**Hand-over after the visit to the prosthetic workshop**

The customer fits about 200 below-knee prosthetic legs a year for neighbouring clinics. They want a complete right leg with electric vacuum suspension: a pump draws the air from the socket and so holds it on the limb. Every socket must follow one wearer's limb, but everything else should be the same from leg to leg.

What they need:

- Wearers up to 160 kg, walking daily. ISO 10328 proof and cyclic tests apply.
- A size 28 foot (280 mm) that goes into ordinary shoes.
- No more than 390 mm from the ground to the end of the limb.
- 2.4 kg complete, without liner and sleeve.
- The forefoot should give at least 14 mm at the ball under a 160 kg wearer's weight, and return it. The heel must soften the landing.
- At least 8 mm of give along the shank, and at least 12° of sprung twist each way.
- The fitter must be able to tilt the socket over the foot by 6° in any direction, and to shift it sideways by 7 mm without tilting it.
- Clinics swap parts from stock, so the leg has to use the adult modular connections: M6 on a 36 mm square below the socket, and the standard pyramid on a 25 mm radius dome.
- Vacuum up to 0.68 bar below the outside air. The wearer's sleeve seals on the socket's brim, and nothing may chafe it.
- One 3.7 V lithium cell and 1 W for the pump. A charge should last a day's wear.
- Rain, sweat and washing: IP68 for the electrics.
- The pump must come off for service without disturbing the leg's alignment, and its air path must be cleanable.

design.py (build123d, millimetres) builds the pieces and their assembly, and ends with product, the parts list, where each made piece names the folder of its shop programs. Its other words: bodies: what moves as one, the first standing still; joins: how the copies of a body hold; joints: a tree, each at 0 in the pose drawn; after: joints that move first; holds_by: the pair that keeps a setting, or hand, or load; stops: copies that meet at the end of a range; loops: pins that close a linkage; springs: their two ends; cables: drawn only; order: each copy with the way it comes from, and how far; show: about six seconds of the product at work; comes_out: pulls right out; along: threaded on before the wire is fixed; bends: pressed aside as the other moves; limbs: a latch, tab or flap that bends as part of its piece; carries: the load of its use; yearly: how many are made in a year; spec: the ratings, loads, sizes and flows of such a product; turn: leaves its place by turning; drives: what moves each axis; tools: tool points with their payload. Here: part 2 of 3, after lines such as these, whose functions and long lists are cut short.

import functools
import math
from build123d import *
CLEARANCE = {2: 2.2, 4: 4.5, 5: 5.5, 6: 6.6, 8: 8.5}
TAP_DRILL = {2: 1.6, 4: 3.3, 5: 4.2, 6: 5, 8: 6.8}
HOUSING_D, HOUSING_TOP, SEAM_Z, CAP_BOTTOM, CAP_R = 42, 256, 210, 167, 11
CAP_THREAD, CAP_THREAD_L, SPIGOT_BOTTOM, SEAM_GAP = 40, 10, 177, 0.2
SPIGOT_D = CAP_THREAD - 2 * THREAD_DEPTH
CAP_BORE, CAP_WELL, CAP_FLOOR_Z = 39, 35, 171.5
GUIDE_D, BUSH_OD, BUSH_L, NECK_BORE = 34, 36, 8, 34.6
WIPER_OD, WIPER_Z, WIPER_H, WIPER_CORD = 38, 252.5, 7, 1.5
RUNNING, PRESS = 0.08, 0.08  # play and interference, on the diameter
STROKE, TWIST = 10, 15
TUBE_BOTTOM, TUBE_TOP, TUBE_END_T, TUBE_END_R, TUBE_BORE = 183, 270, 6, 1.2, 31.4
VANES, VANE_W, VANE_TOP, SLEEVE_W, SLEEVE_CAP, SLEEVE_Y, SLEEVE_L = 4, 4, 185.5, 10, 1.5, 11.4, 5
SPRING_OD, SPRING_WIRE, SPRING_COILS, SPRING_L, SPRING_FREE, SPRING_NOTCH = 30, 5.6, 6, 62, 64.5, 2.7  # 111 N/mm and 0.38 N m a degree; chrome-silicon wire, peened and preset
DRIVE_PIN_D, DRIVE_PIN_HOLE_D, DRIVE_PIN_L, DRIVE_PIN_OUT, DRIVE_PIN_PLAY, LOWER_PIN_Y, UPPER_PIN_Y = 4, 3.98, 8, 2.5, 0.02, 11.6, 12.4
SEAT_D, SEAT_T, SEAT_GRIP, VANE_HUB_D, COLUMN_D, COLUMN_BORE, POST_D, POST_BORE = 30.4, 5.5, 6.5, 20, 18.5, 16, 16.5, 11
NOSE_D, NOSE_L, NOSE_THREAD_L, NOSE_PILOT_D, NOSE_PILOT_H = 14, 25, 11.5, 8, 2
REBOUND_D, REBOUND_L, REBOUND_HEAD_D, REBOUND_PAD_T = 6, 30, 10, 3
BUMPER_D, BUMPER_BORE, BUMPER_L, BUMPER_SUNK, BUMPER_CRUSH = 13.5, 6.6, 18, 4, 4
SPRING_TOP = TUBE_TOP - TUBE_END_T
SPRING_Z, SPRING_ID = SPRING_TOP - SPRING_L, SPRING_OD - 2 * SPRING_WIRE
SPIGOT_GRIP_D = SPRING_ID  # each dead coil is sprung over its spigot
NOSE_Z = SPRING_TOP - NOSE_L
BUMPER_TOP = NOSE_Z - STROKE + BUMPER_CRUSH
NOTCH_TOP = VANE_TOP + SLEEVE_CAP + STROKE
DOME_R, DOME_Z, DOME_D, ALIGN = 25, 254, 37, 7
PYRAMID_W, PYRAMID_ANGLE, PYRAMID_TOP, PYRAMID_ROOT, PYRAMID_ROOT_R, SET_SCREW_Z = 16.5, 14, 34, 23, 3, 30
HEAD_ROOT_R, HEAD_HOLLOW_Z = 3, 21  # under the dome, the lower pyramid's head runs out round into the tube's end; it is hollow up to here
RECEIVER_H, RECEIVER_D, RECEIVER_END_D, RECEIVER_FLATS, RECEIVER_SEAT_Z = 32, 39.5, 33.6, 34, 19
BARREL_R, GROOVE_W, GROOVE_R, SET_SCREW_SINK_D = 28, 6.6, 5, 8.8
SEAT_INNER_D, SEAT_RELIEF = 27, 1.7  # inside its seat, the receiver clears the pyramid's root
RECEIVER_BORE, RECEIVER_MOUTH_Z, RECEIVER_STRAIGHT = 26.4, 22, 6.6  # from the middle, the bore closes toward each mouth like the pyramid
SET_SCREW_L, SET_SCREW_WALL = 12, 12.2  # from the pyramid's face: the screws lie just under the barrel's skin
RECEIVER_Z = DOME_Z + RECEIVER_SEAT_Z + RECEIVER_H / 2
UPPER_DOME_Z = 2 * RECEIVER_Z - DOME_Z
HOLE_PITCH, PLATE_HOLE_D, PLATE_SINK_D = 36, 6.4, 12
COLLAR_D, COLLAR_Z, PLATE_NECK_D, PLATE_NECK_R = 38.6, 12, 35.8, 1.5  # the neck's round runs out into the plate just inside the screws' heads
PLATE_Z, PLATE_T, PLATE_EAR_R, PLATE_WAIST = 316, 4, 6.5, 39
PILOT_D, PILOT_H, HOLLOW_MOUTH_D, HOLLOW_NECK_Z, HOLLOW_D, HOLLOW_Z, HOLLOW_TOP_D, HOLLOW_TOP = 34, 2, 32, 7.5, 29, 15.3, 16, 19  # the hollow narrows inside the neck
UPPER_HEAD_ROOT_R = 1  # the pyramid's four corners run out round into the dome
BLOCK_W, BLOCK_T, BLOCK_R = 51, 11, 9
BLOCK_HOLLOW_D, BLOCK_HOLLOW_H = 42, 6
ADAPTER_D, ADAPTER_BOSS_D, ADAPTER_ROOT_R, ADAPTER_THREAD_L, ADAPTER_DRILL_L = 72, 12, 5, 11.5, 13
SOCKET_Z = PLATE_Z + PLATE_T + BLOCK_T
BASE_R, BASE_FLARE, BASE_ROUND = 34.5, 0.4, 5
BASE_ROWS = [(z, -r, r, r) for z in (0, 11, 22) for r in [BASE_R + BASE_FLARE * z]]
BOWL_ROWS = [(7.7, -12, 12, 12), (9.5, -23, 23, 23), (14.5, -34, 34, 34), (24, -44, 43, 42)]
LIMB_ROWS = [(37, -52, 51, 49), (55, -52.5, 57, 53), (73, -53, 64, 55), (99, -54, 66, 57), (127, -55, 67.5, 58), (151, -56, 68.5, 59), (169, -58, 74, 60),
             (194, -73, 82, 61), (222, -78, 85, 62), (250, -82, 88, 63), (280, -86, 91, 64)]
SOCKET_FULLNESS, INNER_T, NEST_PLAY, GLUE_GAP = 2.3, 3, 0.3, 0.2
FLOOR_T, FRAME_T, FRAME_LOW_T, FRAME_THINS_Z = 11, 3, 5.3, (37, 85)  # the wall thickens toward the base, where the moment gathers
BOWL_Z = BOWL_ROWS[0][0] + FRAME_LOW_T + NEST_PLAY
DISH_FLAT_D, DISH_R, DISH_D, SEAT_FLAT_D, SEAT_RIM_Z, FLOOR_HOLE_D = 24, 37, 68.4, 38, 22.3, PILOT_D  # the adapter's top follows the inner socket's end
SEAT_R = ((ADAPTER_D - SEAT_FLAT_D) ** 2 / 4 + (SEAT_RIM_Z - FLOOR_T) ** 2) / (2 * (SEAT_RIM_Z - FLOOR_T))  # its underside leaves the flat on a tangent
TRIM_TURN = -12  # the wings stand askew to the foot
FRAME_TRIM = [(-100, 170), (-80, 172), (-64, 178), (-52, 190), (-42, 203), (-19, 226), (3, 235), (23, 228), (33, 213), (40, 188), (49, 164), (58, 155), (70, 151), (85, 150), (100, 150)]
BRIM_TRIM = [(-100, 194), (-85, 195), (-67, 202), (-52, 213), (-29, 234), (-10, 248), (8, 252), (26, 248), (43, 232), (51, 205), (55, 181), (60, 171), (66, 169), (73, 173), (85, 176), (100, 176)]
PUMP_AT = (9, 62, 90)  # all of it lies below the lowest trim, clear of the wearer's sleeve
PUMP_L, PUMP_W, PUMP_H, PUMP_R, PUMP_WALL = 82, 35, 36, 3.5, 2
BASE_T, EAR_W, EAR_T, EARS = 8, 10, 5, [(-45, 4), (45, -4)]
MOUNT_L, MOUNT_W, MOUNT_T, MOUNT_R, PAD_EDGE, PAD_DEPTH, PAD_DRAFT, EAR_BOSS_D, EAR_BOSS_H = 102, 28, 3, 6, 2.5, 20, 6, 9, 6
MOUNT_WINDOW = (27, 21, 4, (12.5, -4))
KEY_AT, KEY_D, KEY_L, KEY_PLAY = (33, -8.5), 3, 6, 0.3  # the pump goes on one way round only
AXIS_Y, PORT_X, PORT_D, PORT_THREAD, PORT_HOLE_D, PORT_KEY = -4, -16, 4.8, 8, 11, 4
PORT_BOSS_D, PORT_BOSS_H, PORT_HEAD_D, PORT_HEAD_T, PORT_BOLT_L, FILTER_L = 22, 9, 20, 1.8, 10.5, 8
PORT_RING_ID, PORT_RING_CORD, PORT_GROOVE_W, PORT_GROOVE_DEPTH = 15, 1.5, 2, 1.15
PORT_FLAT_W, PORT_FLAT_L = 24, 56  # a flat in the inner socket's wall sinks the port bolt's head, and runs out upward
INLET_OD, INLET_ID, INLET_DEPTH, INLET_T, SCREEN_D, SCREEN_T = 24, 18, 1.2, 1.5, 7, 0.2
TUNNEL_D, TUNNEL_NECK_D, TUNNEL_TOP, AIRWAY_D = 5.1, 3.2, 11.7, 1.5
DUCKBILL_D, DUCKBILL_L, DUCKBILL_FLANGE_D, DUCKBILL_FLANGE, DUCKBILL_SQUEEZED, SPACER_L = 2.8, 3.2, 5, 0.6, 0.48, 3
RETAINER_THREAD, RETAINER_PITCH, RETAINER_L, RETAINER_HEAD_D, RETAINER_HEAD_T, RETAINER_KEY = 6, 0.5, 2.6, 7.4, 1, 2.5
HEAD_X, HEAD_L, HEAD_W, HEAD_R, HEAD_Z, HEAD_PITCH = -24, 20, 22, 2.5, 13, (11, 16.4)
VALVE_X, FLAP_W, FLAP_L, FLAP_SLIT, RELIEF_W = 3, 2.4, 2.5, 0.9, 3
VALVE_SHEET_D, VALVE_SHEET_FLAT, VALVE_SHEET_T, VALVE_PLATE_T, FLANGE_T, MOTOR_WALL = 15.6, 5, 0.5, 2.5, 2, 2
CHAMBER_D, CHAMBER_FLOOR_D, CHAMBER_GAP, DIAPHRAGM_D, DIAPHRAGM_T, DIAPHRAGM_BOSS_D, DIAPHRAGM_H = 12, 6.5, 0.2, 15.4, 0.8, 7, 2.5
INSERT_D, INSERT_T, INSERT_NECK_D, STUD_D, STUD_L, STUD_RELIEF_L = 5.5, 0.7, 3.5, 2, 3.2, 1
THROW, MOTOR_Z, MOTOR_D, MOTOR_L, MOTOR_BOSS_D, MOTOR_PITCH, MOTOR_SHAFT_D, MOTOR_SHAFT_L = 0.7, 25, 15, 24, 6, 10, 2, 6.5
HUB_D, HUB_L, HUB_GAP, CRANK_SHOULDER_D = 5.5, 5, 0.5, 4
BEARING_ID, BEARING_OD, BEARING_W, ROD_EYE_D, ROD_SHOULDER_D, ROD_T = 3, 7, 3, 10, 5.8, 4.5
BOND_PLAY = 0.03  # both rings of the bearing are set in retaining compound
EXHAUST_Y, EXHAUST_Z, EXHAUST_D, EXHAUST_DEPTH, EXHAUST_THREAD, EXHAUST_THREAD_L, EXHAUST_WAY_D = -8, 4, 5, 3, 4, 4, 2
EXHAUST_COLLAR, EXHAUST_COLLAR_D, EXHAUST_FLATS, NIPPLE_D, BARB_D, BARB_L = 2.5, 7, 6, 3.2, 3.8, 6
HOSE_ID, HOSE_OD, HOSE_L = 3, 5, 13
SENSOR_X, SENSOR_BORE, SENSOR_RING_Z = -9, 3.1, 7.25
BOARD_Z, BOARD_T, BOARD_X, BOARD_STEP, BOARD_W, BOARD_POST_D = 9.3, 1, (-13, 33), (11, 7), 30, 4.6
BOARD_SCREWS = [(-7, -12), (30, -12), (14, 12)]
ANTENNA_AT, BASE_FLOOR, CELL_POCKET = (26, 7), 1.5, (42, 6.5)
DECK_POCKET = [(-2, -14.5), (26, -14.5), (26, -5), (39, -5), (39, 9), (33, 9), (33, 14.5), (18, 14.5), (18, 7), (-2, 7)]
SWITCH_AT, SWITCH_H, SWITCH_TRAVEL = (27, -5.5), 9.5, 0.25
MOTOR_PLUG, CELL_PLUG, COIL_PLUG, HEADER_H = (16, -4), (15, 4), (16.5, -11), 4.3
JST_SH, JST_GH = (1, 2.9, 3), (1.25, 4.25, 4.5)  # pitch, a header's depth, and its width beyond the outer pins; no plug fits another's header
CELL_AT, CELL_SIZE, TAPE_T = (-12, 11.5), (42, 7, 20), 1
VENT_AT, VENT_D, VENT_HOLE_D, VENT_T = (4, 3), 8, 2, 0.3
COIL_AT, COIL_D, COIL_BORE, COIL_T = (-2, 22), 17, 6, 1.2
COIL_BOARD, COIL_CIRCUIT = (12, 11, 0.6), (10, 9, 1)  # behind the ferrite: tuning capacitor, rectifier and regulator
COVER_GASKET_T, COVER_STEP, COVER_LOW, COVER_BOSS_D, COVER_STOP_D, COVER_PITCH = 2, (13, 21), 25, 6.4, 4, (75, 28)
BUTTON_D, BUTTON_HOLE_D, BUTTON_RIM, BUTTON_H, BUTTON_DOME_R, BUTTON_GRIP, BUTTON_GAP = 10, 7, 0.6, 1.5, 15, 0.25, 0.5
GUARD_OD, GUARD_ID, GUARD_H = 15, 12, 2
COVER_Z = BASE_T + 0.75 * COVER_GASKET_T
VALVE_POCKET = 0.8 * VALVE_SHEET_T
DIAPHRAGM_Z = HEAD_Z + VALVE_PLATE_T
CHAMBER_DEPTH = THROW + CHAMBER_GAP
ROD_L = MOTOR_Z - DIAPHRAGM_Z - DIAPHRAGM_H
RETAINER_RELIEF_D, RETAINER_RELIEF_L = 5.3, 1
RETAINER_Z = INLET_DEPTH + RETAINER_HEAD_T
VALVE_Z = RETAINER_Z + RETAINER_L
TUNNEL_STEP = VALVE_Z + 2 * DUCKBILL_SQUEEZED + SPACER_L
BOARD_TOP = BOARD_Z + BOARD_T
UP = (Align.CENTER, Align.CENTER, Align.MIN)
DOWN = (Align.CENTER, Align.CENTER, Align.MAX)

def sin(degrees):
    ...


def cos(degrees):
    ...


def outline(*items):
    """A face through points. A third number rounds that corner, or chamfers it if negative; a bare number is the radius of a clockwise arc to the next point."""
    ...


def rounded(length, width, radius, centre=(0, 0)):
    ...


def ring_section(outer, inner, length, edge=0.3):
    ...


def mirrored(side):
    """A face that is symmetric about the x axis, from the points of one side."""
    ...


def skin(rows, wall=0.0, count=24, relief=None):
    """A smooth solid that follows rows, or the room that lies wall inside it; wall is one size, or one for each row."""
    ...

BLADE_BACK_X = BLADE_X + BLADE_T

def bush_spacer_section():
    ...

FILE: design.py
def make_bush_spacer():
    with BuildPart() as spacer:
        revolve(Plane.XZ * bush_spacer_section(), Axis.Z)
    return spacer.part


def wiper_ring_section():
    gland = GUIDE_D / 2 + 0.82 * WIPER_CORD
    return outline((gland, 0), ((WIPER_OD + PRESS) / 2, 0, -0.3), ((WIPER_OD + PRESS) / 2, WIPER_H, -0.8), (GUIDE_D / 2 + 0.15, WIPER_H, -0.2), (GUIDE_D / 2 + 0.15, 1.4 * WIPER_CORD), (gland, 1.4 * WIPER_CORD))


def make_wiper_ring():
    with BuildPart() as ring:
        revolve(Plane.XZ * wiper_ring_section(), Axis.Z)
    return ring.part


def dome_height(diameter):
    return math.sqrt(DOME_R ** 2 - diameter ** 2 / 4)


def pyramid_half(z):
    return PYRAMID_W / 2 - (PYRAMID_TOP - z) * sin(PYRAMID_ANGLE) / cos(PYRAMID_ANGLE)


HEAD_BLANK_R = math.sqrt(DOME_R ** 2 - PYRAMID_ROOT ** 2)


def pyramid_flank():
    """What is cut away from one of the pyramid's four sides; its root is rounded."""
    return outline((pyramid_half(PYRAMID_ROOT), PYRAMID_ROOT, PYRAMID_ROOT_R), (DOME_R, PYRAMID_ROOT), (DOME_R, PYRAMID_TOP + 1), (pyramid_half(PYRAMID_TOP + 1), PYRAMID_TOP + 1))


DOME_SEAT, TUBE_END, TUBE_LIP = TUBE_TOP - DOME_Z, SPRING_TOP - DOME_Z, TUBE_BOTTOM - DOME_Z
SEAT_SCREW_Z, SEAT_SCREW_BORE, DOME_PLAY = PYRAMID_TOP - 4.5, 7.5, 0.1


def tube_section(stock=0.0):
    """From the dome's centre."""
    r = (GUIDE_D - RUNNING) / 2 + stock
    outside = [(r, TUBE_LIP, -0.5 - stock), (r, DOME_SEAT, -0.8 - stock), (HEAD_BLANK_R, DOME_SEAT, HEAD_ROOT_R), (HEAD_BLANK_R, PYRAMID_TOP, -0.5)]
    screw = [(SEAT_SCREW_BORE / 2, PYRAMID_TOP), (SEAT_SCREW_BORE / 2, SEAT_SCREW_Z), (CLEARANCE[4] / 2, SEAT_SCREW_Z), (CLEARANCE[4] / 2, HEAD_HOLLOW_Z)]
    return outline(*outside, *screw, (NOSE_PILOT_D / 2, HEAD_HOLLOW_Z), (NOSE_PILOT_D / 2, TUBE_END), (TUBE_BORE / 2, TUBE_END, TUBE_END_R), (TUBE_BORE / 2, TUBE_LIP, -0.3))


def tube_notch():
    """In plan: at either end of the twist, one flank lies flat on a stop sleeve."""
    flank = [Vector(y, SLEEVE_W / 2).rotate(Axis.Z, TWIST) for y in (GUIDE_D / 4, 2 * GUIDE_D / 3)]
    return mirrored([(point.X, point.Y, 4.2) for point in flank])


def make_sliding_tube():
    """The lower pyramid is one piece with it, so that the pyramid's faces, the notches and the drive pin always agree."""
    with BuildPart() as tube:
        revolve(Plane.XZ * tube_section(), Axis.Z)
        for turn in range(0, 360, 90):
            extrude(Rot(0, 0, turn) * (Plane.XZ * pyramid_flank()), DOME_R, both=True, mode=Mode.SUBTRACT)
        for place in PolarLocations(0, VANES).local_locations:
            extrude(Pos(0, 0, TUBE_LIP) * place * tube_notch(), NOTCH_TOP - TUBE_BOTTOM, (0, 0, 1), mode=Mode.SUBTRACT)
        with Locations((0, UPPER_PIN_Y, DOME_SEAT)):
            Hole(DRIVE_PIN_HOLE_D / 2, TUBE_END_T + 1)
    return tube.part


def dome_section():
    bore = HEAD_BLANK_R + DOME_PLAY / 2
    return outline((bore, DOME_SEAT, -HEAD_ROOT_R), (DOME_D / 2, DOME_SEAT), (DOME_D / 2, dome_height(DOME_D)), -DOME_R, (bore, dome_height(2 * bore)))


def make_dome():
    """The receiver only presses it onto the tube's end. It goes on last, for it can't pass the bushes."""
    with BuildPart() as dome:
        revolve(Plane.XZ * dome_section(), Axis.Z)
    return dome.part


def upper_seat_section():
    """From the tube's end. Its nose meets the bumper, and takes the rebound screw."""
    grip, top, lower = SPIGOT_GRIP_D / 2, NOSE_PILOT_H - 0.2, NOSE_THREAD_L - NOSE_L
    outside = [((NOSE_PILOT_D - RUNNING) / 2, top, -0.3), ((NOSE_PILOT_D - RUNNING) / 2, 0), (grip, 0), (grip, 2 - SEAT_GRIP), (NOSE_D / 2, -SEAT_GRIP), (NOSE_D / 2, -NOSE_L, -0.3)]
    return outline(*outside, (5 / 2, -NOSE_L), (5 / 2, lower), (TAP_DRILL[5] / 2, lower), (TAP_DRILL[5] / 2, lower + 1.3), (4 / 2, lower + 1.3), (4 / 2, top))


def make_upper_spring_seat():
    with BuildPart() as seat:
        revolve(Plane.XZ * upper_seat_section(), Axis.Z)
    return seat.part


POST_TOP = BUMPER_TOP - BUMPER_L + BUMPER_SUNK
REBOUND_Z = NOSE_Z - REBOUND_L + REBOUND_PAD_T


def lower_seat_section():
    """Up from the cap's floor: the disc that becomes the vanes, the column, the spring's seat, and the post that holds the bumper."""
    column, grip, under = COLUMN_D / 2, SPIGOT_GRIP_D / 2, SPRING_Z - SEAT_T
    outside = [(column, CAP_FLOOR_Z, -0.3), (column, SPIGOT_BOTTOM), (SPIGOT_D / 2, SPIGOT_BOTTOM), (SPIGOT_D / 2, VANE_TOP), (column, VANE_TOP), (column, under), (SEAT_D / 2, under), (SEAT_D / 2, SPRING_Z, -0.3),
               (grip, SPRING_Z), (grip, SPRING_Z + SEAT_GRIP - 2), (POST_D / 2, SPRING_Z + SEAT_GRIP), (POST_D / 2, POST_TOP, -0.3)]
    inside = [(BUMPER_D / 2, POST_TOP), (BUMPER_D / 2, POST_TOP - BUMPER_SUNK), (BUMPER_BORE / 2, POST_TOP - BUMPER_SUNK), (BUMPER_BORE / 2, REBOUND_Z), (POST_BORE / 2, REBOUND_Z), (POST_BORE / 2, under),
              (COLUMN_BORE / 2, under), (COLUMN_BORE / 2, CAP_FLOOR_Z)]
    return outline(*[(r, z - SPRING_Z, *corner) for r, z, *corner in outside + inside])


def between_vanes():
    """One of the corners that are milled out of the disc."""
    half, far = VANE_W / 2, HOUSING_D / 2 + VANE_W
    root = math.sqrt(VANE_HUB_D ** 2 / 4 - half ** 2)
    return outline((root, half, 2.1), (far, half, 2.1), (far, far, 2.1), (half, far, 2.1), (half, root, 2.1), VANE_HUB_D / 2)


def make_lower_spring_seat():
    with BuildPart() as seat:
        revolve(Plane.XZ * lower_seat_section(), Axis.Z)
        for place in PolarLocations(0, VANES).local_locations:
            extrude(Pos(0, 0, SPIGOT_BOTTOM - SPRING_Z) * place * between_vanes(), VANE_TOP - SPIGOT_BOTTOM, (0, 0, 1), mode=Mode.SUBTRACT)
        with Locations((0, LOWER_PIN_Y)):
            Hole(DRIVE_PIN_HOLE_D / 2, SEAT_T)
    return seat.part


def make_coil_spring():
    """A pin in the notch of each dead coil drives it in twist."""
    with BuildPart() as spring:
        Cylinder(SPRING_OD / 2, SPRING_L, align=UP)
        Hole(SPRING_ID / 2)
        with Locations(*[(-SPRING_OD / 2, 0, z) for z in (0, SPRING_L)]):
            Box(SPRING_OD, DRIVE_PIN_D + DRIVE_PIN_PLAY, 2 * SPRING_NOTCH, mode=Mode.SUBTRACT)
    return spring.part


def stop_sleeve_outlines():
    """Its outside, and its window, which is stretched over a vane."""
    height = VANE_TOP - SPIGOT_BOTTOM
    return rounded(SLEEVE_W, height + 2 * SLEEVE_CAP, 1), rounded(VANE_W, height, 1)


def make_stop_sleeve():
    with BuildPart() as sleeve:
        for sketch, mode in zip(stop_sleeve_outlines(), (Mode.ADD, Mode.SUBTRACT)):
            extrude(sketch, SLEEVE_L, mode=mode)
    return sleeve.part


def bumper_section():
    return ring_section(BUMPER_D + 0.2, BUMPER_BORE, BUMPER_L, 0.8)


def make_bumper():
    with BuildPart() as bumper:
        revolve(Plane.XZ * bumper_section(), Axis.Z)
    return bumper.part


def rebound_pad_section():
    return ring_section(REBOUND_HEAD_D, REBOUND_D - 0.2, REBOUND_PAD_T)


def make_rebound_pad():
    with BuildPart() as pad:
        revolve(Plane.XZ * rebound_pad_section(), Axis.Z)
    return pad.part


# ---------------------------------------------------------------- Alignment adapters


def screw_axis(turn):
    """A set screw's tip, on the pyramid's face, with z pointing out along the screw; from the dome's centre."""
    return Rot(0, 0, turn) * Plane((pyramid_half(SET_SCREW_Z), 0, SET_SCREW_Z), x_dir=(0, 1, 0), z_dir=(cos(PYRAMID_ANGLE), 0, -sin(PYRAMID_ANGLE))).location


SET_SCREWS = [Rot(flip, 0, 0) * Pos(0, 0, DOME_Z - RECEIVER_Z) * screw_axis(turn) for flip in (0, 180) for turn in range(0, 360, 90)]


RECEIVER_TAPER_L = RECEIVER_Z - DOME_Z - RECEIVER_MOUTH_Z
RECEIVER_MOUTH = RECEIVER_BORE - 2 * RECEIVER_TAPER_L * sin(PYRAMID_ANGLE) / cos(PYRAMID_ANGLE)


def receiver_bore(width):
    return rounded(width, width, (width - RECEIVER_STRAIGHT) / 2)


def receiver_section():
    end, mouth, bore = RECEIVER_H / 2, math.sqrt(DOME_R ** 2 - RECEIVER_SEAT_Z ** 2), RECEIVER_MOUTH / 2 - 0.5
    seat, relief, throat = ((d / 2, end + RECEIVER_SEAT_Z - dome_height(d) - clear) for d, clear in ((SEAT_INNER_D, 0), (SEAT_INNER_D - SEAT_RELIEF, SEAT_RELIEF), (2 * bore, SEAT_RELIEF)))
    return outline((mouth, -end), (RECEIVER_END_D / 2, -end), -BARREL_R, (RECEIVER_D / 2, -GROOVE_W / 2), GROOVE_R, (RECEIVER_D / 2, GROOVE_W / 2), -BARREL_R, (RECEIVER_END_D / 2, end),
                   (mouth, end), DOME_R, seat, relief, throat, *[(r, -z) for r, z in (throat, relief, seat)], DOME_R)


def make_double_receiver():
    with BuildPart() as receiver:
        revolve(Plane.XZ * receiver_section(), Axis.Z)
        Box(RECEIVER_FLATS, RECEIVER_FLATS, 2 * RECEIVER_H, rotation=(0, 0, 45), mode=Mode.INTERSECT)
        for z, width in ((-RECEIVER_TAPER_L, RECEIVER_MOUTH), (0, RECEIVER_BORE), (RECEIVER_TAPER_L, RECEIVER_MOUTH)):
            with BuildSketch(Plane.XY.offset(z)):
                add(receiver_bore(width))
        loft(ruled=True, mode=Mode.SUBTRACT)
        with Locations(*SET_SCREWS), Locations((0, 0, SET_SCREW_WALL + 1)):
            CounterSinkHole(8 / 2, SET_SCREW_SINK_D / 2 + 1, SET_SCREW_WALL, 90)
    return receiver.part

PLATE_FACE = UPPER_DOME_Z - PLATE_Z
PLATE_BACK = PLATE_FACE - PLATE_T


def four_hole_section(outer):
    pilot = (PILOT_D - RUNNING) / 2
    hollow = [(0, HOLLOW_TOP), (HOLLOW_TOP_D / 2, HOLLOW_TOP, 2), (HOLLOW_D / 2, HOLLOW_Z, 2), (HOLLOW_D / 2, HOLLOW_NECK_Z),
              (HOLLOW_MOUTH_D / 2, PLATE_BACK), (HOLLOW_MOUTH_D / 2, PLATE_BACK - PILOT_H)]
    neck = [(PLATE_NECK_D / 2, PLATE_FACE, PLATE_NECK_R), (PLATE_NECK_D / 2, COLLAR_Z - PLATE_NECK_R), PLATE_NECK_R]
    return outline(*hollow, (pilot, PLATE_BACK - PILOT_H, -0.5), (pilot, PLATE_BACK), (outer / 2, PLATE_BACK), (outer / 2, PLATE_FACE), *neck,
                   (COLLAR_D / 2, COLLAR_Z), (COLLAR_D / 2, dome_height(COLLAR_D)), -DOME_R, (HEAD_BLANK_R, PYRAMID_ROOT, UPPER_HEAD_ROOT_R), (HEAD_BLANK_R, PYRAMID_TOP, -0.5), (0, PYRAMID_TOP))


PLATE_W = HOLE_PITCH + 2 * PLATE_EAR_R


def four_hole_plate():
    """Four ears, with the plate scalloped between them."""
    half, rise = HOLE_PITCH / 2, (HOLE_PITCH - PLATE_WAIST) / 2 + PLATE_EAR_R
    reach = (half ** 2 + rise ** 2) / (2 * rise)
    radius = reach - PLATE_EAR_R
    tangent = Vector(half + PLATE_EAR_R * (reach - rise) / reach, half - PLATE_EAR_R * half / reach)
    edge = []
    for turn in range(0, 360, 90):
        start, end = (tuple(Vector(tangent.X, way * tangent.Y).rotate(Axis.Z, turn))[:2] for way in (-1, 1))
        edge += [start, radius, end, -PLATE_EAR_R]
    return outline(*edge)


def make_four_hole_pyramid():
    with BuildPart() as adapter:
        revolve(Plane.XZ * four_hole_section(2 * PLATE_W), Axis.Z)
        extrude(four_hole_plate(), 100, both=True, mode=Mode.INTERSECT)
        for turn in range(0, 360, 90):
            extrude(Rot(0, 0, turn) * (Plane.XZ * pyramid_flank()), DOME_R, both=True, mode=Mode.SUBTRACT)
        with Locations((0, 0, PLATE_FACE)), GridLocations(HOLE_PITCH, HOLE_PITCH, 2, 2):
            CounterSinkHole(PLATE_HOLE_D / 2, PLATE_SINK_D / 2, PLATE_T, 90)
    return adapter.part


def make_spacer_block():
    with BuildPart() as block:
        with BuildSketch():
            RectangleRounded(BLOCK_W, BLOCK_W, BLOCK_R)
        extrude(amount=BLOCK_T)
        Hole(PILOT_D / 2)
        chamfer(block.edges().filter_by(Plane.XY), 0.4)
        with GridLocations(HOLE_PITCH, HOLE_PITCH, 2, 2):
            Hole(CLEARANCE[6] / 2)
        with Locations((0, 0, BLOCK_T / 2)):
            Cylinder(BLOCK_HOLLOW_D / 2, BLOCK_HOLLOW_H, mode=Mode.SUBTRACT)
    return block.part


# ---------------------------------------------------------------- Socket

PUMP_PLANE = Plane(PUMP_AT, x_dir=(0, 0, 1), z_dir=(0, 1, 0))
PORT_PLANE = Plane(PUMP_PLANE.from_local_coords((PORT_X, AXIS_Y, 0)), x_dir=(0, 0, 1), z_dir=(0, 1, 0))
TRIM_PLANE = Plane.XZ.rotated((0, 0, TRIM_TURN))


def frame_wall(z):
    low, high = FRAME_THINS_Z
    return FRAME_T + (FRAME_LOW_T - FRAME_T) * min(max((high - z) / (high - low), 0), 1)


def socket_skin(end, depth=None):
    """Round at the foot, and fuller along the limb. depth: how far inside the frame's inner face it lies."""
    rows = [(front, z, back, z, -half, half, full, full, 0, 0) for run, full in ((end, 2), (LIMB_ROWS, SOCKET_FULLNESS)) for z, front, back, half in run]
    return skin(rows, 0 if depth is None else [frame_wall(row[1]) + depth for row in rows])


def above(trim):
    """All that lies above a trim line, seen from the side."""
    with BuildSketch() as scrap:
        with BuildLine():
            Spline(*trim)
            Polyline(trim[-1], (trim[-1][0], 300), (trim[0][0], 300), trim[0])
        make_face()
    return scrap.sketch


def port_flat(depth):
    """The flat round the port, with sides that run out in the wall. depth: how far outside the limb it lies."""
    width, length = PORT_FLAT_W + 0.8 * depth, PORT_FLAT_L + 0.8 * depth
    with BuildPart() as flat:
        extrude(PORT_PLANE.offset(depth - PORT_BOSS_H - INNER_T) * rounded(length, width, width / 2 - 1, ((length - width) / 2, 0)), -PORT_BOSS_H, taper=-45)
    return flat.part


def adapter_underside():
    return [(0, FLOOR_T), (SEAT_FLAT_D / 2, FLOOR_T), -SEAT_R, (ADAPTER_D / 2, SEAT_RIM_Z)]


def make_socket_frame():
    """It carries the load. Its floor curves up into the wall and is shut in between adapter and block; a pad fairs the pump plate into its wall."""
    with BuildPart() as frame:
        add(socket_skin(BASE_ROWS))
        fillet(frame.faces().sort_by(Axis.Z)[0].edges(), BASE_ROUND)
        extrude(TRIM_PLANE * above(FRAME_TRIM), 100, both=True, mode=Mode.SUBTRACT)
        extrude(PUMP_PLANE.offset(-1) * pump_plate_outline(PAD_EDGE), -PAD_DEPTH, taper=-PAD_DRAFT)
        add([socket_skin(BOWL_ROWS, 0), port_flat(INNER_T + NEST_PLAY)], mode=Mode.SUBTRACT)
        revolve(Plane.XZ * Pos(0, -GLUE_GAP) * outline(*adapter_underside(), (ADAPTER_D / 2 + 1, SEAT_RIM_Z + FLOOR_T / 2), (0, SEAT_RIM_Z + FLOOR_T / 2)), Axis.Z, mode=Mode.SUBTRACT)
        with Locations((0, 0, SEAT_RIM_Z)), GridLocations(HOLE_PITCH, HOLE_PITCH, 2, 2):
            Hole(ADAPTER_BOSS_D / 2 + GLUE_GAP, SEAT_RIM_Z)
        fillet(frame.edges(Select.NEW).filter_by_position(Axis.Z, FLOOR_T / 2, SEAT_RIM_Z), ADAPTER_ROOT_R)
        with Locations((0, 0, SEAT_RIM_Z)):
            Hole(FLOOR_HOLE_D / 2, SEAT_RIM_Z)
        extrude(PUMP_PLANE * pump_plate_outline(GLUE_GAP), -MOUNT_T, mode=Mode.SUBTRACT)
        with Locations(PUMP_PLANE), Locations(*EARS):
            Hole(EAR_BOSS_D / 2 + GLUE_GAP, PAD_DEPTH)
        with Locations(PORT_PLANE):
            Hole(PORT_BOSS_D / 2 + GLUE_GAP, PAD_DEPTH)
    return frame.part


def limb_model():
    return socket_skin(BOWL_ROWS, NEST_PLAY + INNER_T) + port_flat(0)


def make_inner_socket():
    """It is the airtight vessel: the port is its only hole, and the wearer's sleeve seals on its brim."""
    with BuildPart() as socket:
        add([socket_skin(BOWL_ROWS, NEST_PLAY), port_flat(INNER_T)])
        split(bisect_by=Plane.XY.offset(BOWL_Z))
        extrude(TRIM_PLANE * above(BRIM_TRIM), 100, both=True, mode=Mode.SUBTRACT)
        add(limb_model(), mode=Mode.SUBTRACT)
        with Locations(PORT_PLANE):
            Hole(PORT_HOLE_D / 2, PAD_DEPTH)
    return socket.part


def adapter_dish():
    return [(DISH_D / 2, SEAT_RIM_Z), DISH_R, (DISH_FLAT_D / 2, BOWL_Z), (0, BOWL_Z)]


def make_socket_adapter():
    """A dish that bears on the frame out to its wall. Its bosses stand on the block, so the screws clamp metal on metal; they are tightened while the epoxy under the dish is wet, and this takes up the floor's tolerance."""
    with BuildPart() as adapter:
        revolve(Plane.XZ * outline(*adapter_underside(), (0, SEAT_RIM_Z)), Axis.Z)
        with GridLocations(HOLE_PITCH, HOLE_PITCH, 2, 2):
            Cylinder(ADAPTER_BOSS_D / 2, SEAT_RIM_Z - 1, align=UP)
        fillet(adapter.edges(Select.NEW), ADAPTER_ROOT_R)
        with GridLocations(HOLE_PITCH, HOLE_PITCH, 2, 2):
            Cylinder(6 / 2, ADAPTER_THREAD_L, align=UP, mode=Mode.SUBTRACT)
            Cylinder(TAP_DRILL[6] / 2, ADAPTER_DRILL_L, align=UP, mode=Mode.SUBTRACT)
        revolve(Plane.XZ * outline(*adapter_dish(), (0, SEAT_RIM_Z)), Axis.Z, mode=Mode.SUBTRACT)
    return adapter.part


def pump_plate_outline(margin=0.0):
    return rounded(MOUNT_L + 2 * margin, MOUNT_W + 2 * margin, MOUNT_R + margin, (0, AXIS_Y))


def make_pump_plate():
    """It is bonded in the frame's pad. Its boss reaches through the frame, and seals on the inner socket with an O-ring."""
    with BuildPart() as plate:
        extrude(pump_plate_outline() - rounded(*MOUNT_WINDOW), -MOUNT_T)
        with Locations(*EARS):
            Cylinder(EAR_BOSS_D / 2, EAR_BOSS_H, align=DOWN)
            Hole(4 / 2)
        with Locations((PORT_X, AXIS_Y)):
            Cylinder(PORT_BOSS_D / 2, PORT_BOSS_H, align=DOWN)
            Hole(PORT_THREAD / 2)
        with BuildSketch(Plane.XY.offset(-PORT_BOSS_H)), Locations((PORT_X, AXIS_Y)):
            Circle(PORT_RING_ID / 2 + PORT_GROOVE_W)
            Circle(PORT_RING_ID / 2, mode=Mode.SUBTRACT)
        extrude(amount=PORT_GROOVE_DEPTH, mode=Mode.SUBTRACT)
        with Locations(KEY_AT):
            Hole(KEY_D / 2)
    return plate.part


PORT_RELIEF_D, PORT_RELIEF_L = 6.7, 1.5


def port_bolt_section():
    """From under the head. The filter's bore ends in the key's hexagon."""
    shank = [(PORT_RELIEF_D / 2, 0), (PORT_RELIEF_D / 2, -PORT_RELIEF_L), (PORT_THREAD / 2, -PORT_RELIEF_L), (PORT_THREAD / 2, -PORT_BOLT_L, -0.5)]
    bore = [(PORT_KEY / 2, -PORT_BOLT_L), (PORT_KEY / 2, PORT_HEAD_T - FILTER_L), (PORT_D / 2, PORT_HEAD_T - FILTER_L), (PORT_D / 2, PORT_HEAD_T)]
    return outline((PORT_HEAD_D / 4, PORT_HEAD_T), (PORT_HEAD_D / 2, PORT_HEAD_T / 2, 0.5), (PORT_HEAD_D / 2, 0), *shank, *bore)


def make_port_bolt():
    """The 4.8 mm vacuum port. It goes in from inside and is turned from outside; its head draws the inner socket's wall onto the O-ring, and covers a hole that may lie 1.5 off."""
    with BuildPart() as bolt:
        revolve(Plane.XZ * port_bolt_section(), Axis.Z)
        with BuildSketch():
            RegularPolygon(PORT_KEY / 2, 6, major_radius=False)
        extrude(amount=-PORT_BOLT_L, mode=Mode.SUBTRACT)
    return bolt.part


def make_port_filter():
    with BuildPart() as plug:
        Cylinder((PORT_D + 0.5) / 2, FILTER_L, align=UP)
    return plug.part


# ---------------------------------------------------------------- Vacuum pump

INLET_X, OUTLET_X = HEAD_X + VALVE_X, HEAD_X - VALVE_X
RELIEF_Y = FLAP_L - RELIEF_W / 2 + 0.2
OUTLET_RELIEF, INLET_RELIEF, VALVE_PORT_D = 1, 0.5, 1.2
SMALL_THREAD_L, SMALL_DRILL_L, SENSOR_DEPTH, DRAIN_D, DRAIN_Z = 4.5, 5.7, 1.8, 2.5, 2.5
RETAINER_TAPPED, RETAINER_DRILLED = VALVE_Z + 1.5 * RETAINER_PITCH, VALVE_Z + 3 * RETAINER_PITCH
EXHAUST_TAPPED, EXHAUST_DRILLED = EXHAUST_DEPTH + EXHAUST_THREAD_L + 1.2, EXHAUST_DEPTH + EXHAUST_THREAD_L + 2.4
COVER_SCREW_HOLE, COVER_SCREW_BORE, COVER_SCREW_SEAT = 2.4, 4.6, 2.2


def pump_outline(inset=0.0):
    return rounded(PUMP_L - 2 * inset, PUMP_W - 2 * inset, PUMP_R - inset)


def base_outline():
    (x, y), end, side, half = EARS[1], PUMP_L / 2, PUMP_W / 2, EAR_W / 2
    one = [(end, -side, PUMP_R), (end, y - half, 2.1), (x, y - half), -half, (x, y + half), (end, y + half, 2.1), (end, side, PUMP_R)]
    return outline(*one, *[(-p[0], -p[1], *p[2:]) if isinstance(p, tuple) else p for p in one])


def head_outline():
    return rounded(HEAD_L, HEAD_W, HEAD_R)


def outlet_relief():
    with BuildSketch() as relief:
        with Locations((OUTLET_X, (AXIS_Y + RELIEF_Y + EXHAUST_Y) / 2)):
            SlotCenterToCenter(AXIS_Y + RELIEF_Y - EXHAUST_Y, RELIEF_W, rotation=90)
    return relief.sketch


def base_pockets():
    """In the deck, under the board and its antenna; and in the underside, below the cell."""
    return outline(*[(*corner, 2.5) for corner in DECK_POCKET]), rounded(*CELL_POCKET, 2.5, (CELL_AT[0], CELL_AT[1] + 1))


def make_pump_base():
    """The chassis and the manifold: inlet tunnel, valve seats, sensor tap and exhaust way."""
    with BuildPart() as base:
        extrude(base_outline(), EAR_T, (0, 0, 1))
        extrude(pump_outline(), BASE_T)
        extrude(Pos(HEAD_X, AXIS_Y) * head_outline(), HEAD_Z)
        with Locations(*[(*at, BOARD_Z) for at in BOARD_SCREWS]):
            Cylinder(BOARD_POST_D / 2, BOARD_Z, align=DOWN)
            Hole(2 / 2, SMALL_THREAD_L)
            Hole(TAP_DRILL[2] / 2, SMALL_DRILL_L)
        for pocket, level, way in zip(base_pockets(), (BASE_T, 0), (-1, 1)):
            extrude(Pos(0, 0, level) * pocket, BASE_T - BASE_FLOOR, (0, 0, way), mode=Mode.SUBTRACT)
        with Locations((HEAD_X, AXIS_Y, HEAD_Z)), GridLocations(*HEAD_PITCH, 2, 2):
            Hole(2 / 2, SMALL_THREAD_L)
            Hole(TAP_DRILL[2] / 2, SMALL_DRILL_L)
        with Locations(*EARS):
            Hole(CLEARANCE[4] / 2)
        with GridLocations(*COVER_PITCH, 2, 2):
            Hole(COVER_SCREW_HOLE / 2)
            Cylinder(COVER_SCREW_BORE / 2, COVER_SCREW_SEAT, align=UP, mode=Mode.SUBTRACT)
        with Locations((PORT_X, AXIS_Y)):
            Cylinder(INLET_OD / 2, INLET_DEPTH, align=UP, mode=Mode.SUBTRACT)
        with Locations((INLET_X, AXIS_Y)):
            for d, top in ((RETAINER_HEAD_D + 0.2, RETAINER_Z), (RETAINER_THREAD, RETAINER_TAPPED), (RETAINER_THREAD - RETAINER_PITCH, RETAINER_DRILLED), (TUNNEL_D, TUNNEL_STEP), (TUNNEL_NECK_D, TUNNEL_TOP), (AIRWAY_D, HEAD_Z)):
                Cylinder(d / 2, top, align=UP, mode=Mode.SUBTRACT)
        with Locations(KEY_AT):
            Cylinder((KEY_D + KEY_PLAY) / 2, KEY_L - MOUNT_T + 0.5, align=UP, mode=Mode.SUBTRACT)
        with Locations((SENSOR_X, AXIS_Y, BASE_T)):
            Hole(SENSOR_BORE / 2, SENSOR_DEPTH)
            Hole(AIRWAY_D / 2, BASE_T)
        extrude(Plane.XY.offset(HEAD_Z) * outlet_relief(), -OUTLET_RELIEF, mode=Mode.SUBTRACT)
        with Locations((OUTLET_X, EXHAUST_Y, HEAD_Z)):
            Hole(DRAIN_D / 2, HEAD_Z - DRAIN_Z)
        with Locations(Plane((-PUMP_L / 2, EXHAUST_Y, EXHAUST_Z), z_dir=(-1, 0, 0))):
            for d, depth in ((EXHAUST_D, EXHAUST_DEPTH), (EXHAUST_THREAD, EXHAUST_TAPPED), (TAP_DRILL[EXHAUST_THREAD], EXHAUST_DRILLED), (EXHAUST_WAY_D, PUMP_L / 2 + OUTLET_X)):
                Hole(d / 2, depth)
    return base.part


def cover_body(inset):
    end, (high_x, low_x) = PUMP_L / 2, COVER_STEP
    side = outline((-end, COVER_Z), (end, COVER_Z), (end, COVER_LOW - inset), (low_x - inset / 2, COVER_LOW - inset, 5 + inset), (high_x - inset / 2, PUMP_H - inset, 7 - inset), (-end, PUMP_H - inset))
    with BuildPart() as body:
        extrude(pump_outline(inset), PUMP_H + 1)
        extrude(Plane.XZ * side, PUMP_W, both=True, mode=Mode.INTERSECT)
        fillet([e for e in body.edges() if e.bounding_box().min.Z > COVER_Z + 1 and not (e.geom_type == GeomType.LINE and abs(e.center().Y) < 1 and abs(e.center().X) < low_x + 8)], PUMP_R - 0.5 - inset)
    return body.part


def make_pump_cover():
    """Four collars reach through the gasket to the base, and set its squeeze. A rim guards the button. A membrane vent keeps the inside at the air's pressure, and lets the beeper be heard."""
    with BuildPart() as cover:
        add(cover_body(0))
        with BuildSketch(Plane.XY.offset(COVER_LOW)), Locations(SWITCH_AT):
            Circle(GUARD_OD / 2)
            Circle(GUARD_ID / 2, mode=Mode.SUBTRACT)
        extrude(amount=GUARD_H)
        add(cover_body(PUMP_WALL), mode=Mode.SUBTRACT)
        with Locations((0, 0, COVER_Z)), GridLocations(*COVER_PITCH, 2, 2):
            Cylinder(COVER_BOSS_D / 2, 9, align=UP)
            Cylinder(COVER_STOP_D / 2, COVER_Z - BASE_T, align=DOWN)
            Hole(1.7 / 2, 7)
        with Locations((*SWITCH_AT, COVER_LOW)):
            Hole(BUTTON_HOLE_D / 2, 2 * PUMP_WALL)
        with Locations((*VENT_AT, PUMP_H)):
            Hole(VENT_HOLE_D / 2, 2 * PUMP_WALL)
    return cover.part


def cover_gasket_outline():
    with BuildSketch() as gasket:
        add(pump_outline())
        add(pump_outline(PUMP_WALL), mode=Mode.SUBTRACT)
        with GridLocations(*COVER_PITCH, 2, 2):
            Circle(COVER_BOSS_D / 2 + 0.2)
            Circle(COVER_STOP_D / 2 + 0.1, mode=Mode.SUBTRACT)
    return gasket.sketch


def make_cover_gasket():
    with BuildPart() as gasket:
        extrude(cover_gasket_outline(), COVER_GASKET_T)
    return gasket.part


def make_inlet_gasket():
    with BuildPart() as gasket:
        Cylinder((INLET_OD + 0.2) / 2, INLET_T, align=UP)
        Hole(INLET_ID / 2)
    return gasket.part


def valve_spacer_section():
    return ring_section(TUNNEL_D - RUNNING, TUNNEL_NECK_D, SPACER_L)


def make_valve_spacer():
    with BuildPart() as spacer:
        revolve(Plane.XZ * valve_spacer_section(), Axis.Z)
    return spacer.part


def valve_retainer_section():
    shank = [(RETAINER_RELIEF_D / 2, 0), (RETAINER_RELIEF_D / 2, RETAINER_RELIEF_L), (RETAINER_THREAD / 2, RETAINER_RELIEF_L), (RETAINER_THREAD / 2, RETAINER_L, -0.2)]
    return outline((RETAINER_KEY / 2, -RETAINER_HEAD_T), (RETAINER_HEAD_D / 2, -RETAINER_HEAD_T), (RETAINER_HEAD_D / 2, 0), *shank, (RETAINER_KEY / 2, RETAINER_L))


def make_valve_retainer():
    """With its head seated, it squeezes the flanges of both check valves by a fifth. The air passes through its hexagon."""
    with BuildPart() as retainer:
        revolve(Plane.XZ * valve_retainer_section(), Axis.Z)
        with BuildSketch():
            RegularPolygon(RETAINER_KEY / 2, 6, major_radius=False)
        extrude(amount=RETAINER_L, both=True, mode=Mode.SUBTRACT)
    return retainer.part


def valve_sheet_edge(margin=0.0):
    """A disc that a flat keeps from turning."""
    r, flat = VALVE_SHEET_D / 2 + margin, VALVE_SHEET_FLAT + margin
    half = math.sqrt(r * r - flat * flat)
    return outline((-half, flat, 2 + margin), (half, flat, 2 + margin), r, (0, -r), r)


def valve_sheet_outline():
    """Two flaps: the inlet's lifts off the base, the outlet's drops from the valve plate."""
    with BuildSketch() as slit:
        with Locations((0, FLAP_L)):
            SlotCenterToCenter(2 * FLAP_L, FLAP_W + 2 * FLAP_SLIT, rotation=90)
            SlotCenterToCenter(2 * FLAP_L, FLAP_W, rotation=90, mode=Mode.SUBTRACT)
            Rectangle(4 * FLAP_W, 4 * FLAP_L, align=(Align.CENTER, Align.MIN), mode=Mode.SUBTRACT)
    with BuildSketch() as sheet:
        add(valve_sheet_edge())
        with GridLocations(2 * VALVE_X, 0, 2, 1):
            add(slit.sketch, mode=Mode.SUBTRACT)
    return sheet.sketch


def make_valve_sheet():
    with BuildPart() as sheet:
        extrude(valve_sheet_outline(), VALVE_SHEET_T, (0, 0, 1))
    return sheet.part


def inlet_relief():
    with BuildSketch() as relief:
        with Locations((VALVE_X, RELIEF_Y / 2)):
            SlotCenterToCenter(RELIEF_Y, RELIEF_W, rotation=90)
    return relief.sketch


def make_valve_plate():
    """Its chamber closely follows the diaphragm at the end of the stroke, so that little air stays behind."""
    with BuildPart() as plate:
        extrude(head_outline(), VALVE_PLATE_T)
        with Locations((0, 0, VALVE_PLATE_T)):
            Cone(CHAMBER_FLOOR_D / 2, CHAMBER_D / 2, CHAMBER_DEPTH, align=DOWN, mode=Mode.SUBTRACT)
        extrude(valve_sheet_edge(0.2), VALVE_POCKET, (0, 0, 1), mode=Mode.SUBTRACT)
        extrude(inlet_relief(), VALVE_POCKET + INLET_RELIEF, mode=Mode.SUBTRACT)
        with Locations((-VALVE_X, 0), (VALVE_X, RELIEF_Y)):
            Hole(VALVE_PORT_D / 2)
        with GridLocations(*HEAD_PITCH, 2, 2):
            Hole(CLEARANCE[2] / 2)
    return plate.part


def diaphragm_section():
    """Flat at mid-stroke; its boss is moulded round the insert's head, and bonded to it."""
    boss, head = DIAPHRAGM_BOSS_D / 2, DIAPHRAGM_T + INSERT_T
    return outline((0, 0), (DIAPHRAGM_D / 2, 0), (DIAPHRAGM_D / 2, DIAPHRAGM_T), (boss, DIAPHRAGM_T, 0.5), (boss - 0.1, DIAPHRAGM_H), (INSERT_NECK_D / 2, DIAPHRAGM_H), (INSERT_NECK_D / 2, head),
                   (INSERT_D / 2, head), (INSERT_D / 2, DIAPHRAGM_T), (0, DIAPHRAGM_T))


def make_diaphragm():
    with BuildPart() as diaphragm:
        revolve(Plane.XZ * diaphragm_section(), Axis.Z)
    return diaphragm.part


def insert_section():
    """Its shoulder seats on the rod's foot."""
    head, relief, top = DIAPHRAGM_T + INSERT_T, DIAPHRAGM_H + STUD_RELIEF_L, DIAPHRAGM_H + STUD_L
    return outline((0, DIAPHRAGM_T), (INSERT_D / 2, DIAPHRAGM_T), (INSERT_D / 2, head), (INSERT_NECK_D / 2, head), (INSERT_NECK_D / 2, DIAPHRAGM_H), (TAP_DRILL[STUD_D] / 2, DIAPHRAGM_H),
                   (TAP_DRILL[STUD_D] / 2, relief), (STUD_D / 2, relief), (STUD_D / 2, top, -0.2), (0, top))


def make_diaphragm_insert():
    with BuildPart() as insert:
        revolve(Plane.XZ * insert_section(), Axis.Z)
    return insert.part


CLAMP_D, CLAMP_DEPTH = DIAPHRAGM_D + 0.4, 0.8 * DIAPHRAGM_T
MOTOR_WALL_H = MOTOR_Z - DIAPHRAGM_Z + MOTOR_BOSS_D / 2 + 2


def motor_wall_outline():
    return rounded(MOTOR_WALL, MOTOR_D, 0.3, ((HEAD_L - MOTOR_WALL) / 2, 0))


def make_crankcase():
    with BuildPart() as case:
        extrude(head_outline(), FLANGE_T)
        extrude(motor_wall_outline(), MOTOR_WALL_H)
        Hole(CHAMBER_D / 2)
        Cylinder(CLAMP_D / 2, CLAMP_DEPTH, align=UP, mode=Mode.SUBTRACT)
        with GridLocations(*HEAD_PITCH, 2, 2):
            Hole(CLEARANCE[2] / 2)
        with Locations(Plane((HEAD_L / 2, 0, MOTOR_Z - DIAPHRAGM_Z), x_dir=(0, 1, 0), z_dir=(1, 0, 0))):
            Hole(MOTOR_BOSS_D / 2, MOTOR_WALL)
            with GridLocations(MOTOR_PITCH, 0, 2, 1):
                Hole(CLEARANCE[2] / 2, MOTOR_WALL)
    return case.part


def rod_outline():
    eye, foot = ROD_EYE_D / 2, DIAPHRAGM_BOSS_D / 2
    return outline((-foot, -ROD_L, 0.5), (foot, -ROD_L, 0.5), (eye, 0), -eye, (-eye, 0))


def make_connecting_rod():
    with BuildPart() as rod:
        extrude(rod_outline(), ROD_T / 2, both=True)
        with Locations((0, 0, -BEARING_W / 2)):
            Cylinder((BEARING_OD + BOND_PLAY) / 2, ROD_T, align=UP, mode=Mode.SUBTRACT)
        Hole(ROD_SHOULDER_D / 2)
        with Locations(Plane((0, -ROD_L, 0), z_dir=(0, -1, 0))):
            Hole(STUD_D / 2, ROD_L)
    return rod.part


CRANK_SEAT = HEAD_L / 2 - MOTOR_WALL - HUB_GAP - BEARING_W / 2
HUB_SCREW_Z, HUB_DRILL, HUB_BORE_L = 2.2, MOTOR_SHAFT_D - 0.1, MOTOR_SHAFT_L - MOTOR_WALL - HUB_GAP + 0.2


def crank_pin_section():
    return outline((0, HUB_L), (CRANK_SHOULDER_D / 2, HUB_L), (CRANK_SHOULDER_D / 2, CRANK_SEAT), ((BEARING_ID - BOND_PLAY) / 2, CRANK_SEAT), ((BEARING_ID - BOND_PLAY) / 2, CRANK_SEAT + BEARING_W, -0.2), (0, CRANK_SEAT + BEARING_W))


def make_eccentric():
    with BuildPart() as eccentric:
        Cylinder(HUB_D / 2, HUB_L, align=UP)
        revolve(Pos(0, THROW) * (Plane.XZ * crank_pin_section()), Axis((0, THROW, 0), (0, 0, 1)))
        Cylinder(MOTOR_SHAFT_D / 2, HUB_BORE_L, align=UP, mode=Mode.SUBTRACT)
        Cylinder(HUB_DRILL / 2, HUB_BORE_L + 0.6, align=UP, mode=Mode.SUBTRACT)
        with Locations(Plane((0, 0, HUB_SCREW_Z), z_dir=(0, 1, 0))):
            Cylinder(2 / 2, HUB_D, align=UP, mode=Mode.SUBTRACT)
    return eccentric.part


EXHAUST_RING_Z, EXHAUST_GROOVE_D, EXHAUST_GROOVE_W = -EXHAUST_DEPTH / 2, 3.4, 1.4
EXHAUST_RELIEF = (-EXHAUST_DEPTH - 0.8, -EXHAUST_DEPTH + 0.2)


def barb(root, way):
    """A hose nipple, from its root to its bore."""
    return [(r, root + way * z) for r, z in ((NIPPLE_D / 2, 0), (NIPPLE_D / 2, BARB_L / 2), (BARB_D / 2, BARB_L / 2), (HOSE_ID / 2 - 0.2, BARB_L), (AIRWAY_D / 2, BARB_L))]


def exhaust_fitting_section():
    """Its thread holds it in, and its O-ring seals; it is unscrewed for flushing."""
    spigot, (relief, step), end = (EXHAUST_D - RUNNING) / 2, EXHAUST_RELIEF, -EXHAUST_DEPTH - EXHAUST_THREAD_L
    low, high = EXHAUST_RING_Z - EXHAUST_GROOVE_W / 2, EXHAUST_RING_Z + EXHAUST_GROOVE_W / 2
    stud = [(AIRWAY_D / 2, end), (EXHAUST_THREAD / 2, end, -0.4), (EXHAUST_THREAD / 2, relief), (TAP_DRILL[EXHAUST_THREAD] / 2, relief), (TAP_DRILL[EXHAUST_THREAD] / 2, step), (spigot, step)]
    groove = [(spigot, low), (EXHAUST_GROOVE_D / 2, low), (EXHAUST_GROOVE_D / 2, high), (spigot, high)]
    return outline(*stud, *groove, (spigot, 0), (EXHAUST_COLLAR_D / 2, 0), (EXHAUST_COLLAR_D / 2, EXHAUST_COLLAR), *barb(EXHAUST_COLLAR, 1))


def make_exhaust_fitting():
    with BuildPart() as fitting:
        revolve(Plane.XZ * exhaust_fitting_section(), Axis.Z)
        Box(EXHAUST_FLATS, 2 * EXHAUST_COLLAR_D, 4 * BARB_L, mode=Mode.INTERSECT)
    return fitting.part

def button_section():
    """It grips the cover's wall all round and from both sides; a thin web carries the stem."""
    neck, lip, rim, under = BUTTON_HOLE_D / 2 + BUTTON_GRIP, BUTTON_HOLE_D / 2 + 0.9, BUTTON_D / 2, BUTTON_GRIP - PUMP_WALL
    stem, web = BOARD_TOP + SWITCH_H + BUTTON_GAP - COVER_LOW, BUTTON_H - 0.8
    return outline((0, stem), (1.4, stem), (1.5, web), (2.6, web), (2.7, under - 1.2), (lip - 0.5, under - 1.2), (lip, under - 0.6), (lip, under), (neck, under), (neck, 0),
                   (rim, 0), (rim, BUTTON_RIM), -BUTTON_DOME_R, (1, BUTTON_H), (0, BUTTON_H))


def make_button():
    with BuildPart() as button:
        revolve(Plane.XZ * button_section(), Axis.Z)
    return button.part


def board_outline():
    (x0, x1), (step_x, step_y), side = BOARD_X, BOARD_STEP, BOARD_W / 2
    return outline((x0, -side, 1), (x1, -side, 1), (x1, side, 1), (step_x, side, 1), (step_x, step_y, 1), (x0, step_y, 1))


def make_control_board():
    with BuildPart() as board:
        extrude(board_outline(), BOARD_T, (0, 0, 1))
        with Locations(*BOARD_SCREWS):
            Hole(CLEARANCE[2] / 2)
    return board.part


def make_cell_pad():
    with BuildPart() as pad:
        Box(CELL_SIZE[0], CELL_SIZE[1], TAPE_T, align=UP)
    return pad.part


# ---------------------------------------------------------------- Bought parts

HEX_KEY = {2: 1.5, 4: 3, 8: 5}


def make_screw(d, length, head, key=0.0, key_top=0.0, key_depth=0.0):
    """head: the head's outline from the axis round to the shank."""
    with BuildPart() as screw:
        revolve(Plane.XZ * outline(*head, (d / 2, -length, -d / 12), (0, -length)), Axis.Z)
        with BuildSketch(Plane.XY.offset(key_top)):
            RegularPolygon(key / 2, 6, major_radius=False)
        extrude(amount=-key_depth, mode=Mode.SUBTRACT)
    return screw.part


def make_cap_screw(d, length, head_d):
    return make_screw(d, length, [(0, d), (head_d / 2, d, -d / 12), (head_d / 2, 0), (d / 2, 0)], HEX_KEY[d], d, 0.55 * d)


def make_button_screw(d, length, key):
    return make_screw(d, length, [(0, 0.55 * d), (0.4 * d, 0.55 * d), d, (0.875 * d, 0.08 * d), (0.875 * d, 0), (d / 2, 0)], key, 0.55 * d, 0.35 * d)


def make_countersunk_screw(d, length, head_d, key):
    return make_screw(d, length, [(0, 0), (head_d / 2, 0), (d / 2, (d - head_d) / 2)], key, 0, 0.42 * d)


def make_set_screw(d, length, key):
    return make_screw(d, length, [(0, 0), (d / 2, 0, -d / 12)], key, 0, 0.39 * length)


def make_pan_screw(d, length, head_d):
    return make_screw(d, length, [(0, 0.8 * d), (0.3 * head_d, 0.8 * d), (head_d / 2, 0.36 * d), (head_d / 2, 0), (d / 2, 0)], 0.7 * d, 0.8 * d, 0.5 * d)


def make_shoulder_screw():
    """ISO 7379, from its shoulder."""
    head = [(0, REBOUND_L + 4.5), (REBOUND_HEAD_D / 2, REBOUND_L + 4.5, -0.4), (REBOUND_HEAD_D / 2, REBOUND_L), (REBOUND_D / 2, REBOUND_L), (REBOUND_D / 2, 0), (1.9, 0), (1.9, -2.4), (5 / 2, -2.4)]
    return make_screw(5, 9.5, head, 3, REBOUND_L + 4.5, 2.4)


def make_dowel(d, length):
    with BuildPart() as dowel:
        Cylinder(d / 2, length, align=UP)
        chamfer(dowel.edges().filter_by(GeomType.CIRCLE), d / 10)
    return dowel.part


def make_ring(outer, inner, length):
    with BuildPart() as ring:
        Cylinder(outer / 2, length, align=UP)
        Hole(inner / 2)
    return ring.part


def make_o_ring(bore, cord):
    with BuildPart() as ring:
        Torus((bore + cord) / 2, cord / 2)
    return ring.part


def make_motor():
    with BuildPart() as motor:
        Cylinder(MOTOR_D / 2, MOTOR_L, align=DOWN)
        chamfer(motor.edges().filter_by(GeomType.CIRCLE), 0.4)
        Cylinder((MOTOR_BOSS_D - 0.02) / 2, 1, align=UP)
        with Locations((0, 0, 1)):
            Hole((MOTOR_SHAFT_D + 0.04) / 2, MOTOR_L)
        with GridLocations(MOTOR_PITCH, 0, 2, 1):
            Hole(2 / 2, 3)
    return motor.part


def make_motor_shaft():
    with BuildPart() as shaft:
        with Locations((0, 0, MOTOR_SHAFT_L)):
            Cylinder(MOTOR_SHAFT_D / 2, MOTOR_SHAFT_L + MOTOR_L - 1.05, align=DOWN)
    return shaft.part


def make_check_valve():
    body, mouth, root = DUCKBILL_D / 2, DUCKBILL_D / 2 - 0.5, DUCKBILL_L / 2
    with BuildPart() as valve:
        revolve(Plane.XZ * outline((mouth, 0), (DUCKBILL_FLANGE_D / 2, 0), (DUCKBILL_FLANGE_D / 2, DUCKBILL_FLANGE), (body, DUCKBILL_FLANGE), (body, DUCKBILL_L), (0, DUCKBILL_L), (0, root), (mouth, root)), Axis.Z)
        for side in (-1, 1):
            extrude(Plane.XZ * outline((side * body, root), (side * body, DUCKBILL_L), (side * 0.6, DUCKBILL_L)), DUCKBILL_D, both=True, mode=Mode.SUBTRACT)
        Box(0.5, 1.6, DUCKBILL_L, align=UP, mode=Mode.SUBTRACT)
    return valve.part


def make_screen():
    with BuildPart() as screen:
        Cylinder(SCREEN_D / 2, SCREEN_T, align=DOWN)
        Hole(0.4)
        with PolarLocations(1.1, 6):
            Hole(0.4)
    return screen.part


def make_vent():
    with BuildPart() as vent:
        Cylinder(VENT_D / 2, VENT_T, align=DOWN)
    return vent.part


def make_muffler():
    with BuildPart() as muffler:
        revolve(Plane.XZ * outline(*reversed(barb(0, -1)), (3.5, 0), (3.5, 12, 1.5), (AIRWAY_D / 2, 12)), Axis.Z)
    return muffler.part


def make_sensor():
    ring = SENSOR_RING_Z - BOARD_Z
    with BuildPart() as sensor:
        Box(3.3, 3.3, 1, align=DOWN)
        revolve(Plane.XZ * outline((0, -1), (1.45, -1), (1.45, ring + 0.5), (0.9, ring + 0.5), (0.9, ring - 0.5), (1.45, ring - 0.5), (1.45, -2.75), (0, -2.75)), Axis.Z)
    return sensor.part


def make_switch_body():
    with BuildPart() as body:
        Box(6, 6, 3.5, align=UP)
        with GridLocations(7.5, 4.5, 2, 2):
            Box(1.5, 0.7, 0.3, align=UP)
        with Locations((0, 0, 3.5)):
            Hole(1.8, 0.8 + SWITCH_TRAVEL)
    return body.part


def make_switch_plunger():
    with BuildPart() as plunger:
        with Locations((0, 0, SWITCH_H)):
            Cylinder(1.75, SWITCH_H - 2.7, align=DOWN)
    return plunger.part


def make_plug(pins, series=JST_SH, tight=0.04):
    pitch, depth, ends = series
    with BuildPart() as plug:
        with Locations((0, 0, 1)):
            Box(depth - 1.1 + tight, (pins - 1) * pitch + ends - 1 + tight, HEADER_H + 1, align=UP)
            with Locations((depth / 2 - 0.45, pins / 2)):
                Box(0.4, 0.5, HEADER_H - 1, align=UP)
    return plug.part


def make_header(pins, series=JST_SH):
    pitch, depth, ends = series
    with BuildPart() as header:
        Box(depth, (pins - 1) * pitch + ends, HEADER_H, align=UP)
        add(make_plug(pins, series, 0), mode=Mode.SUBTRACT)
    return header.part


def make_charging_coil():
    """The receiver as it is sold: the coil on its ferrite, and on that the board that turns its alternating current into 5 V."""
    with BuildPart() as receiver:
        add(make_ring(COIL_D, COIL_BORE, COIL_T))
        with Locations((0, 0, COIL_T)):
            Box(*COIL_BOARD, align=UP)
        with Locations((0, 0, COIL_T + COIL_BOARD[2])):
            Box(*COIL_CIRCUIT, align=UP)
    return receiver.part


def make_cell():
    with BuildPart() as cell:
        Box(*CELL_SIZE, align=UP)
        fillet(cell.edges().filter_by(Axis.X), 1)
    return cell.part


# ---------------------------------------------------------------- Assembly

SOCKET = Pos(0, 0, SOCKET_Z)
PUMP = SOCKET * PUMP_PLANE.location
PORT = PUMP * Pos(PORT_X, AXIS_Y)
HEAD = PUMP * Pos(HEAD_X, AXIS_Y)
MOTOR = PUMP * Plane((HEAD_X + HEAD_L / 2, AXIS_Y, MOTOR_Z), x_dir=(0, -1, 0), z_dir=(-1, 0, 0)).location
HUB = MOTOR * Pos(0, 0, MOTOR_WALL + HUB_GAP) * Rot(0, 0, 90)
CRANK = MOTOR * Pos(-THROW, 0, HEAD_L / 2) * Rot(0, 0, math.degrees(math.asin(THROW / ROD_L)))
EXHAUST = PUMP * Plane((-PUMP_L / 2, EXHAUST_Y, EXHAUST_Z), z_dir=(-1, 0, 0)).location
BOARD = PUMP * Pos(0, 0, BOARD_TOP)
RECEIVER = Pos(0, 0, RECEIVER_Z)
BLADE_BACK = Plane.YZ.offset(BLADE_BACK_X).location
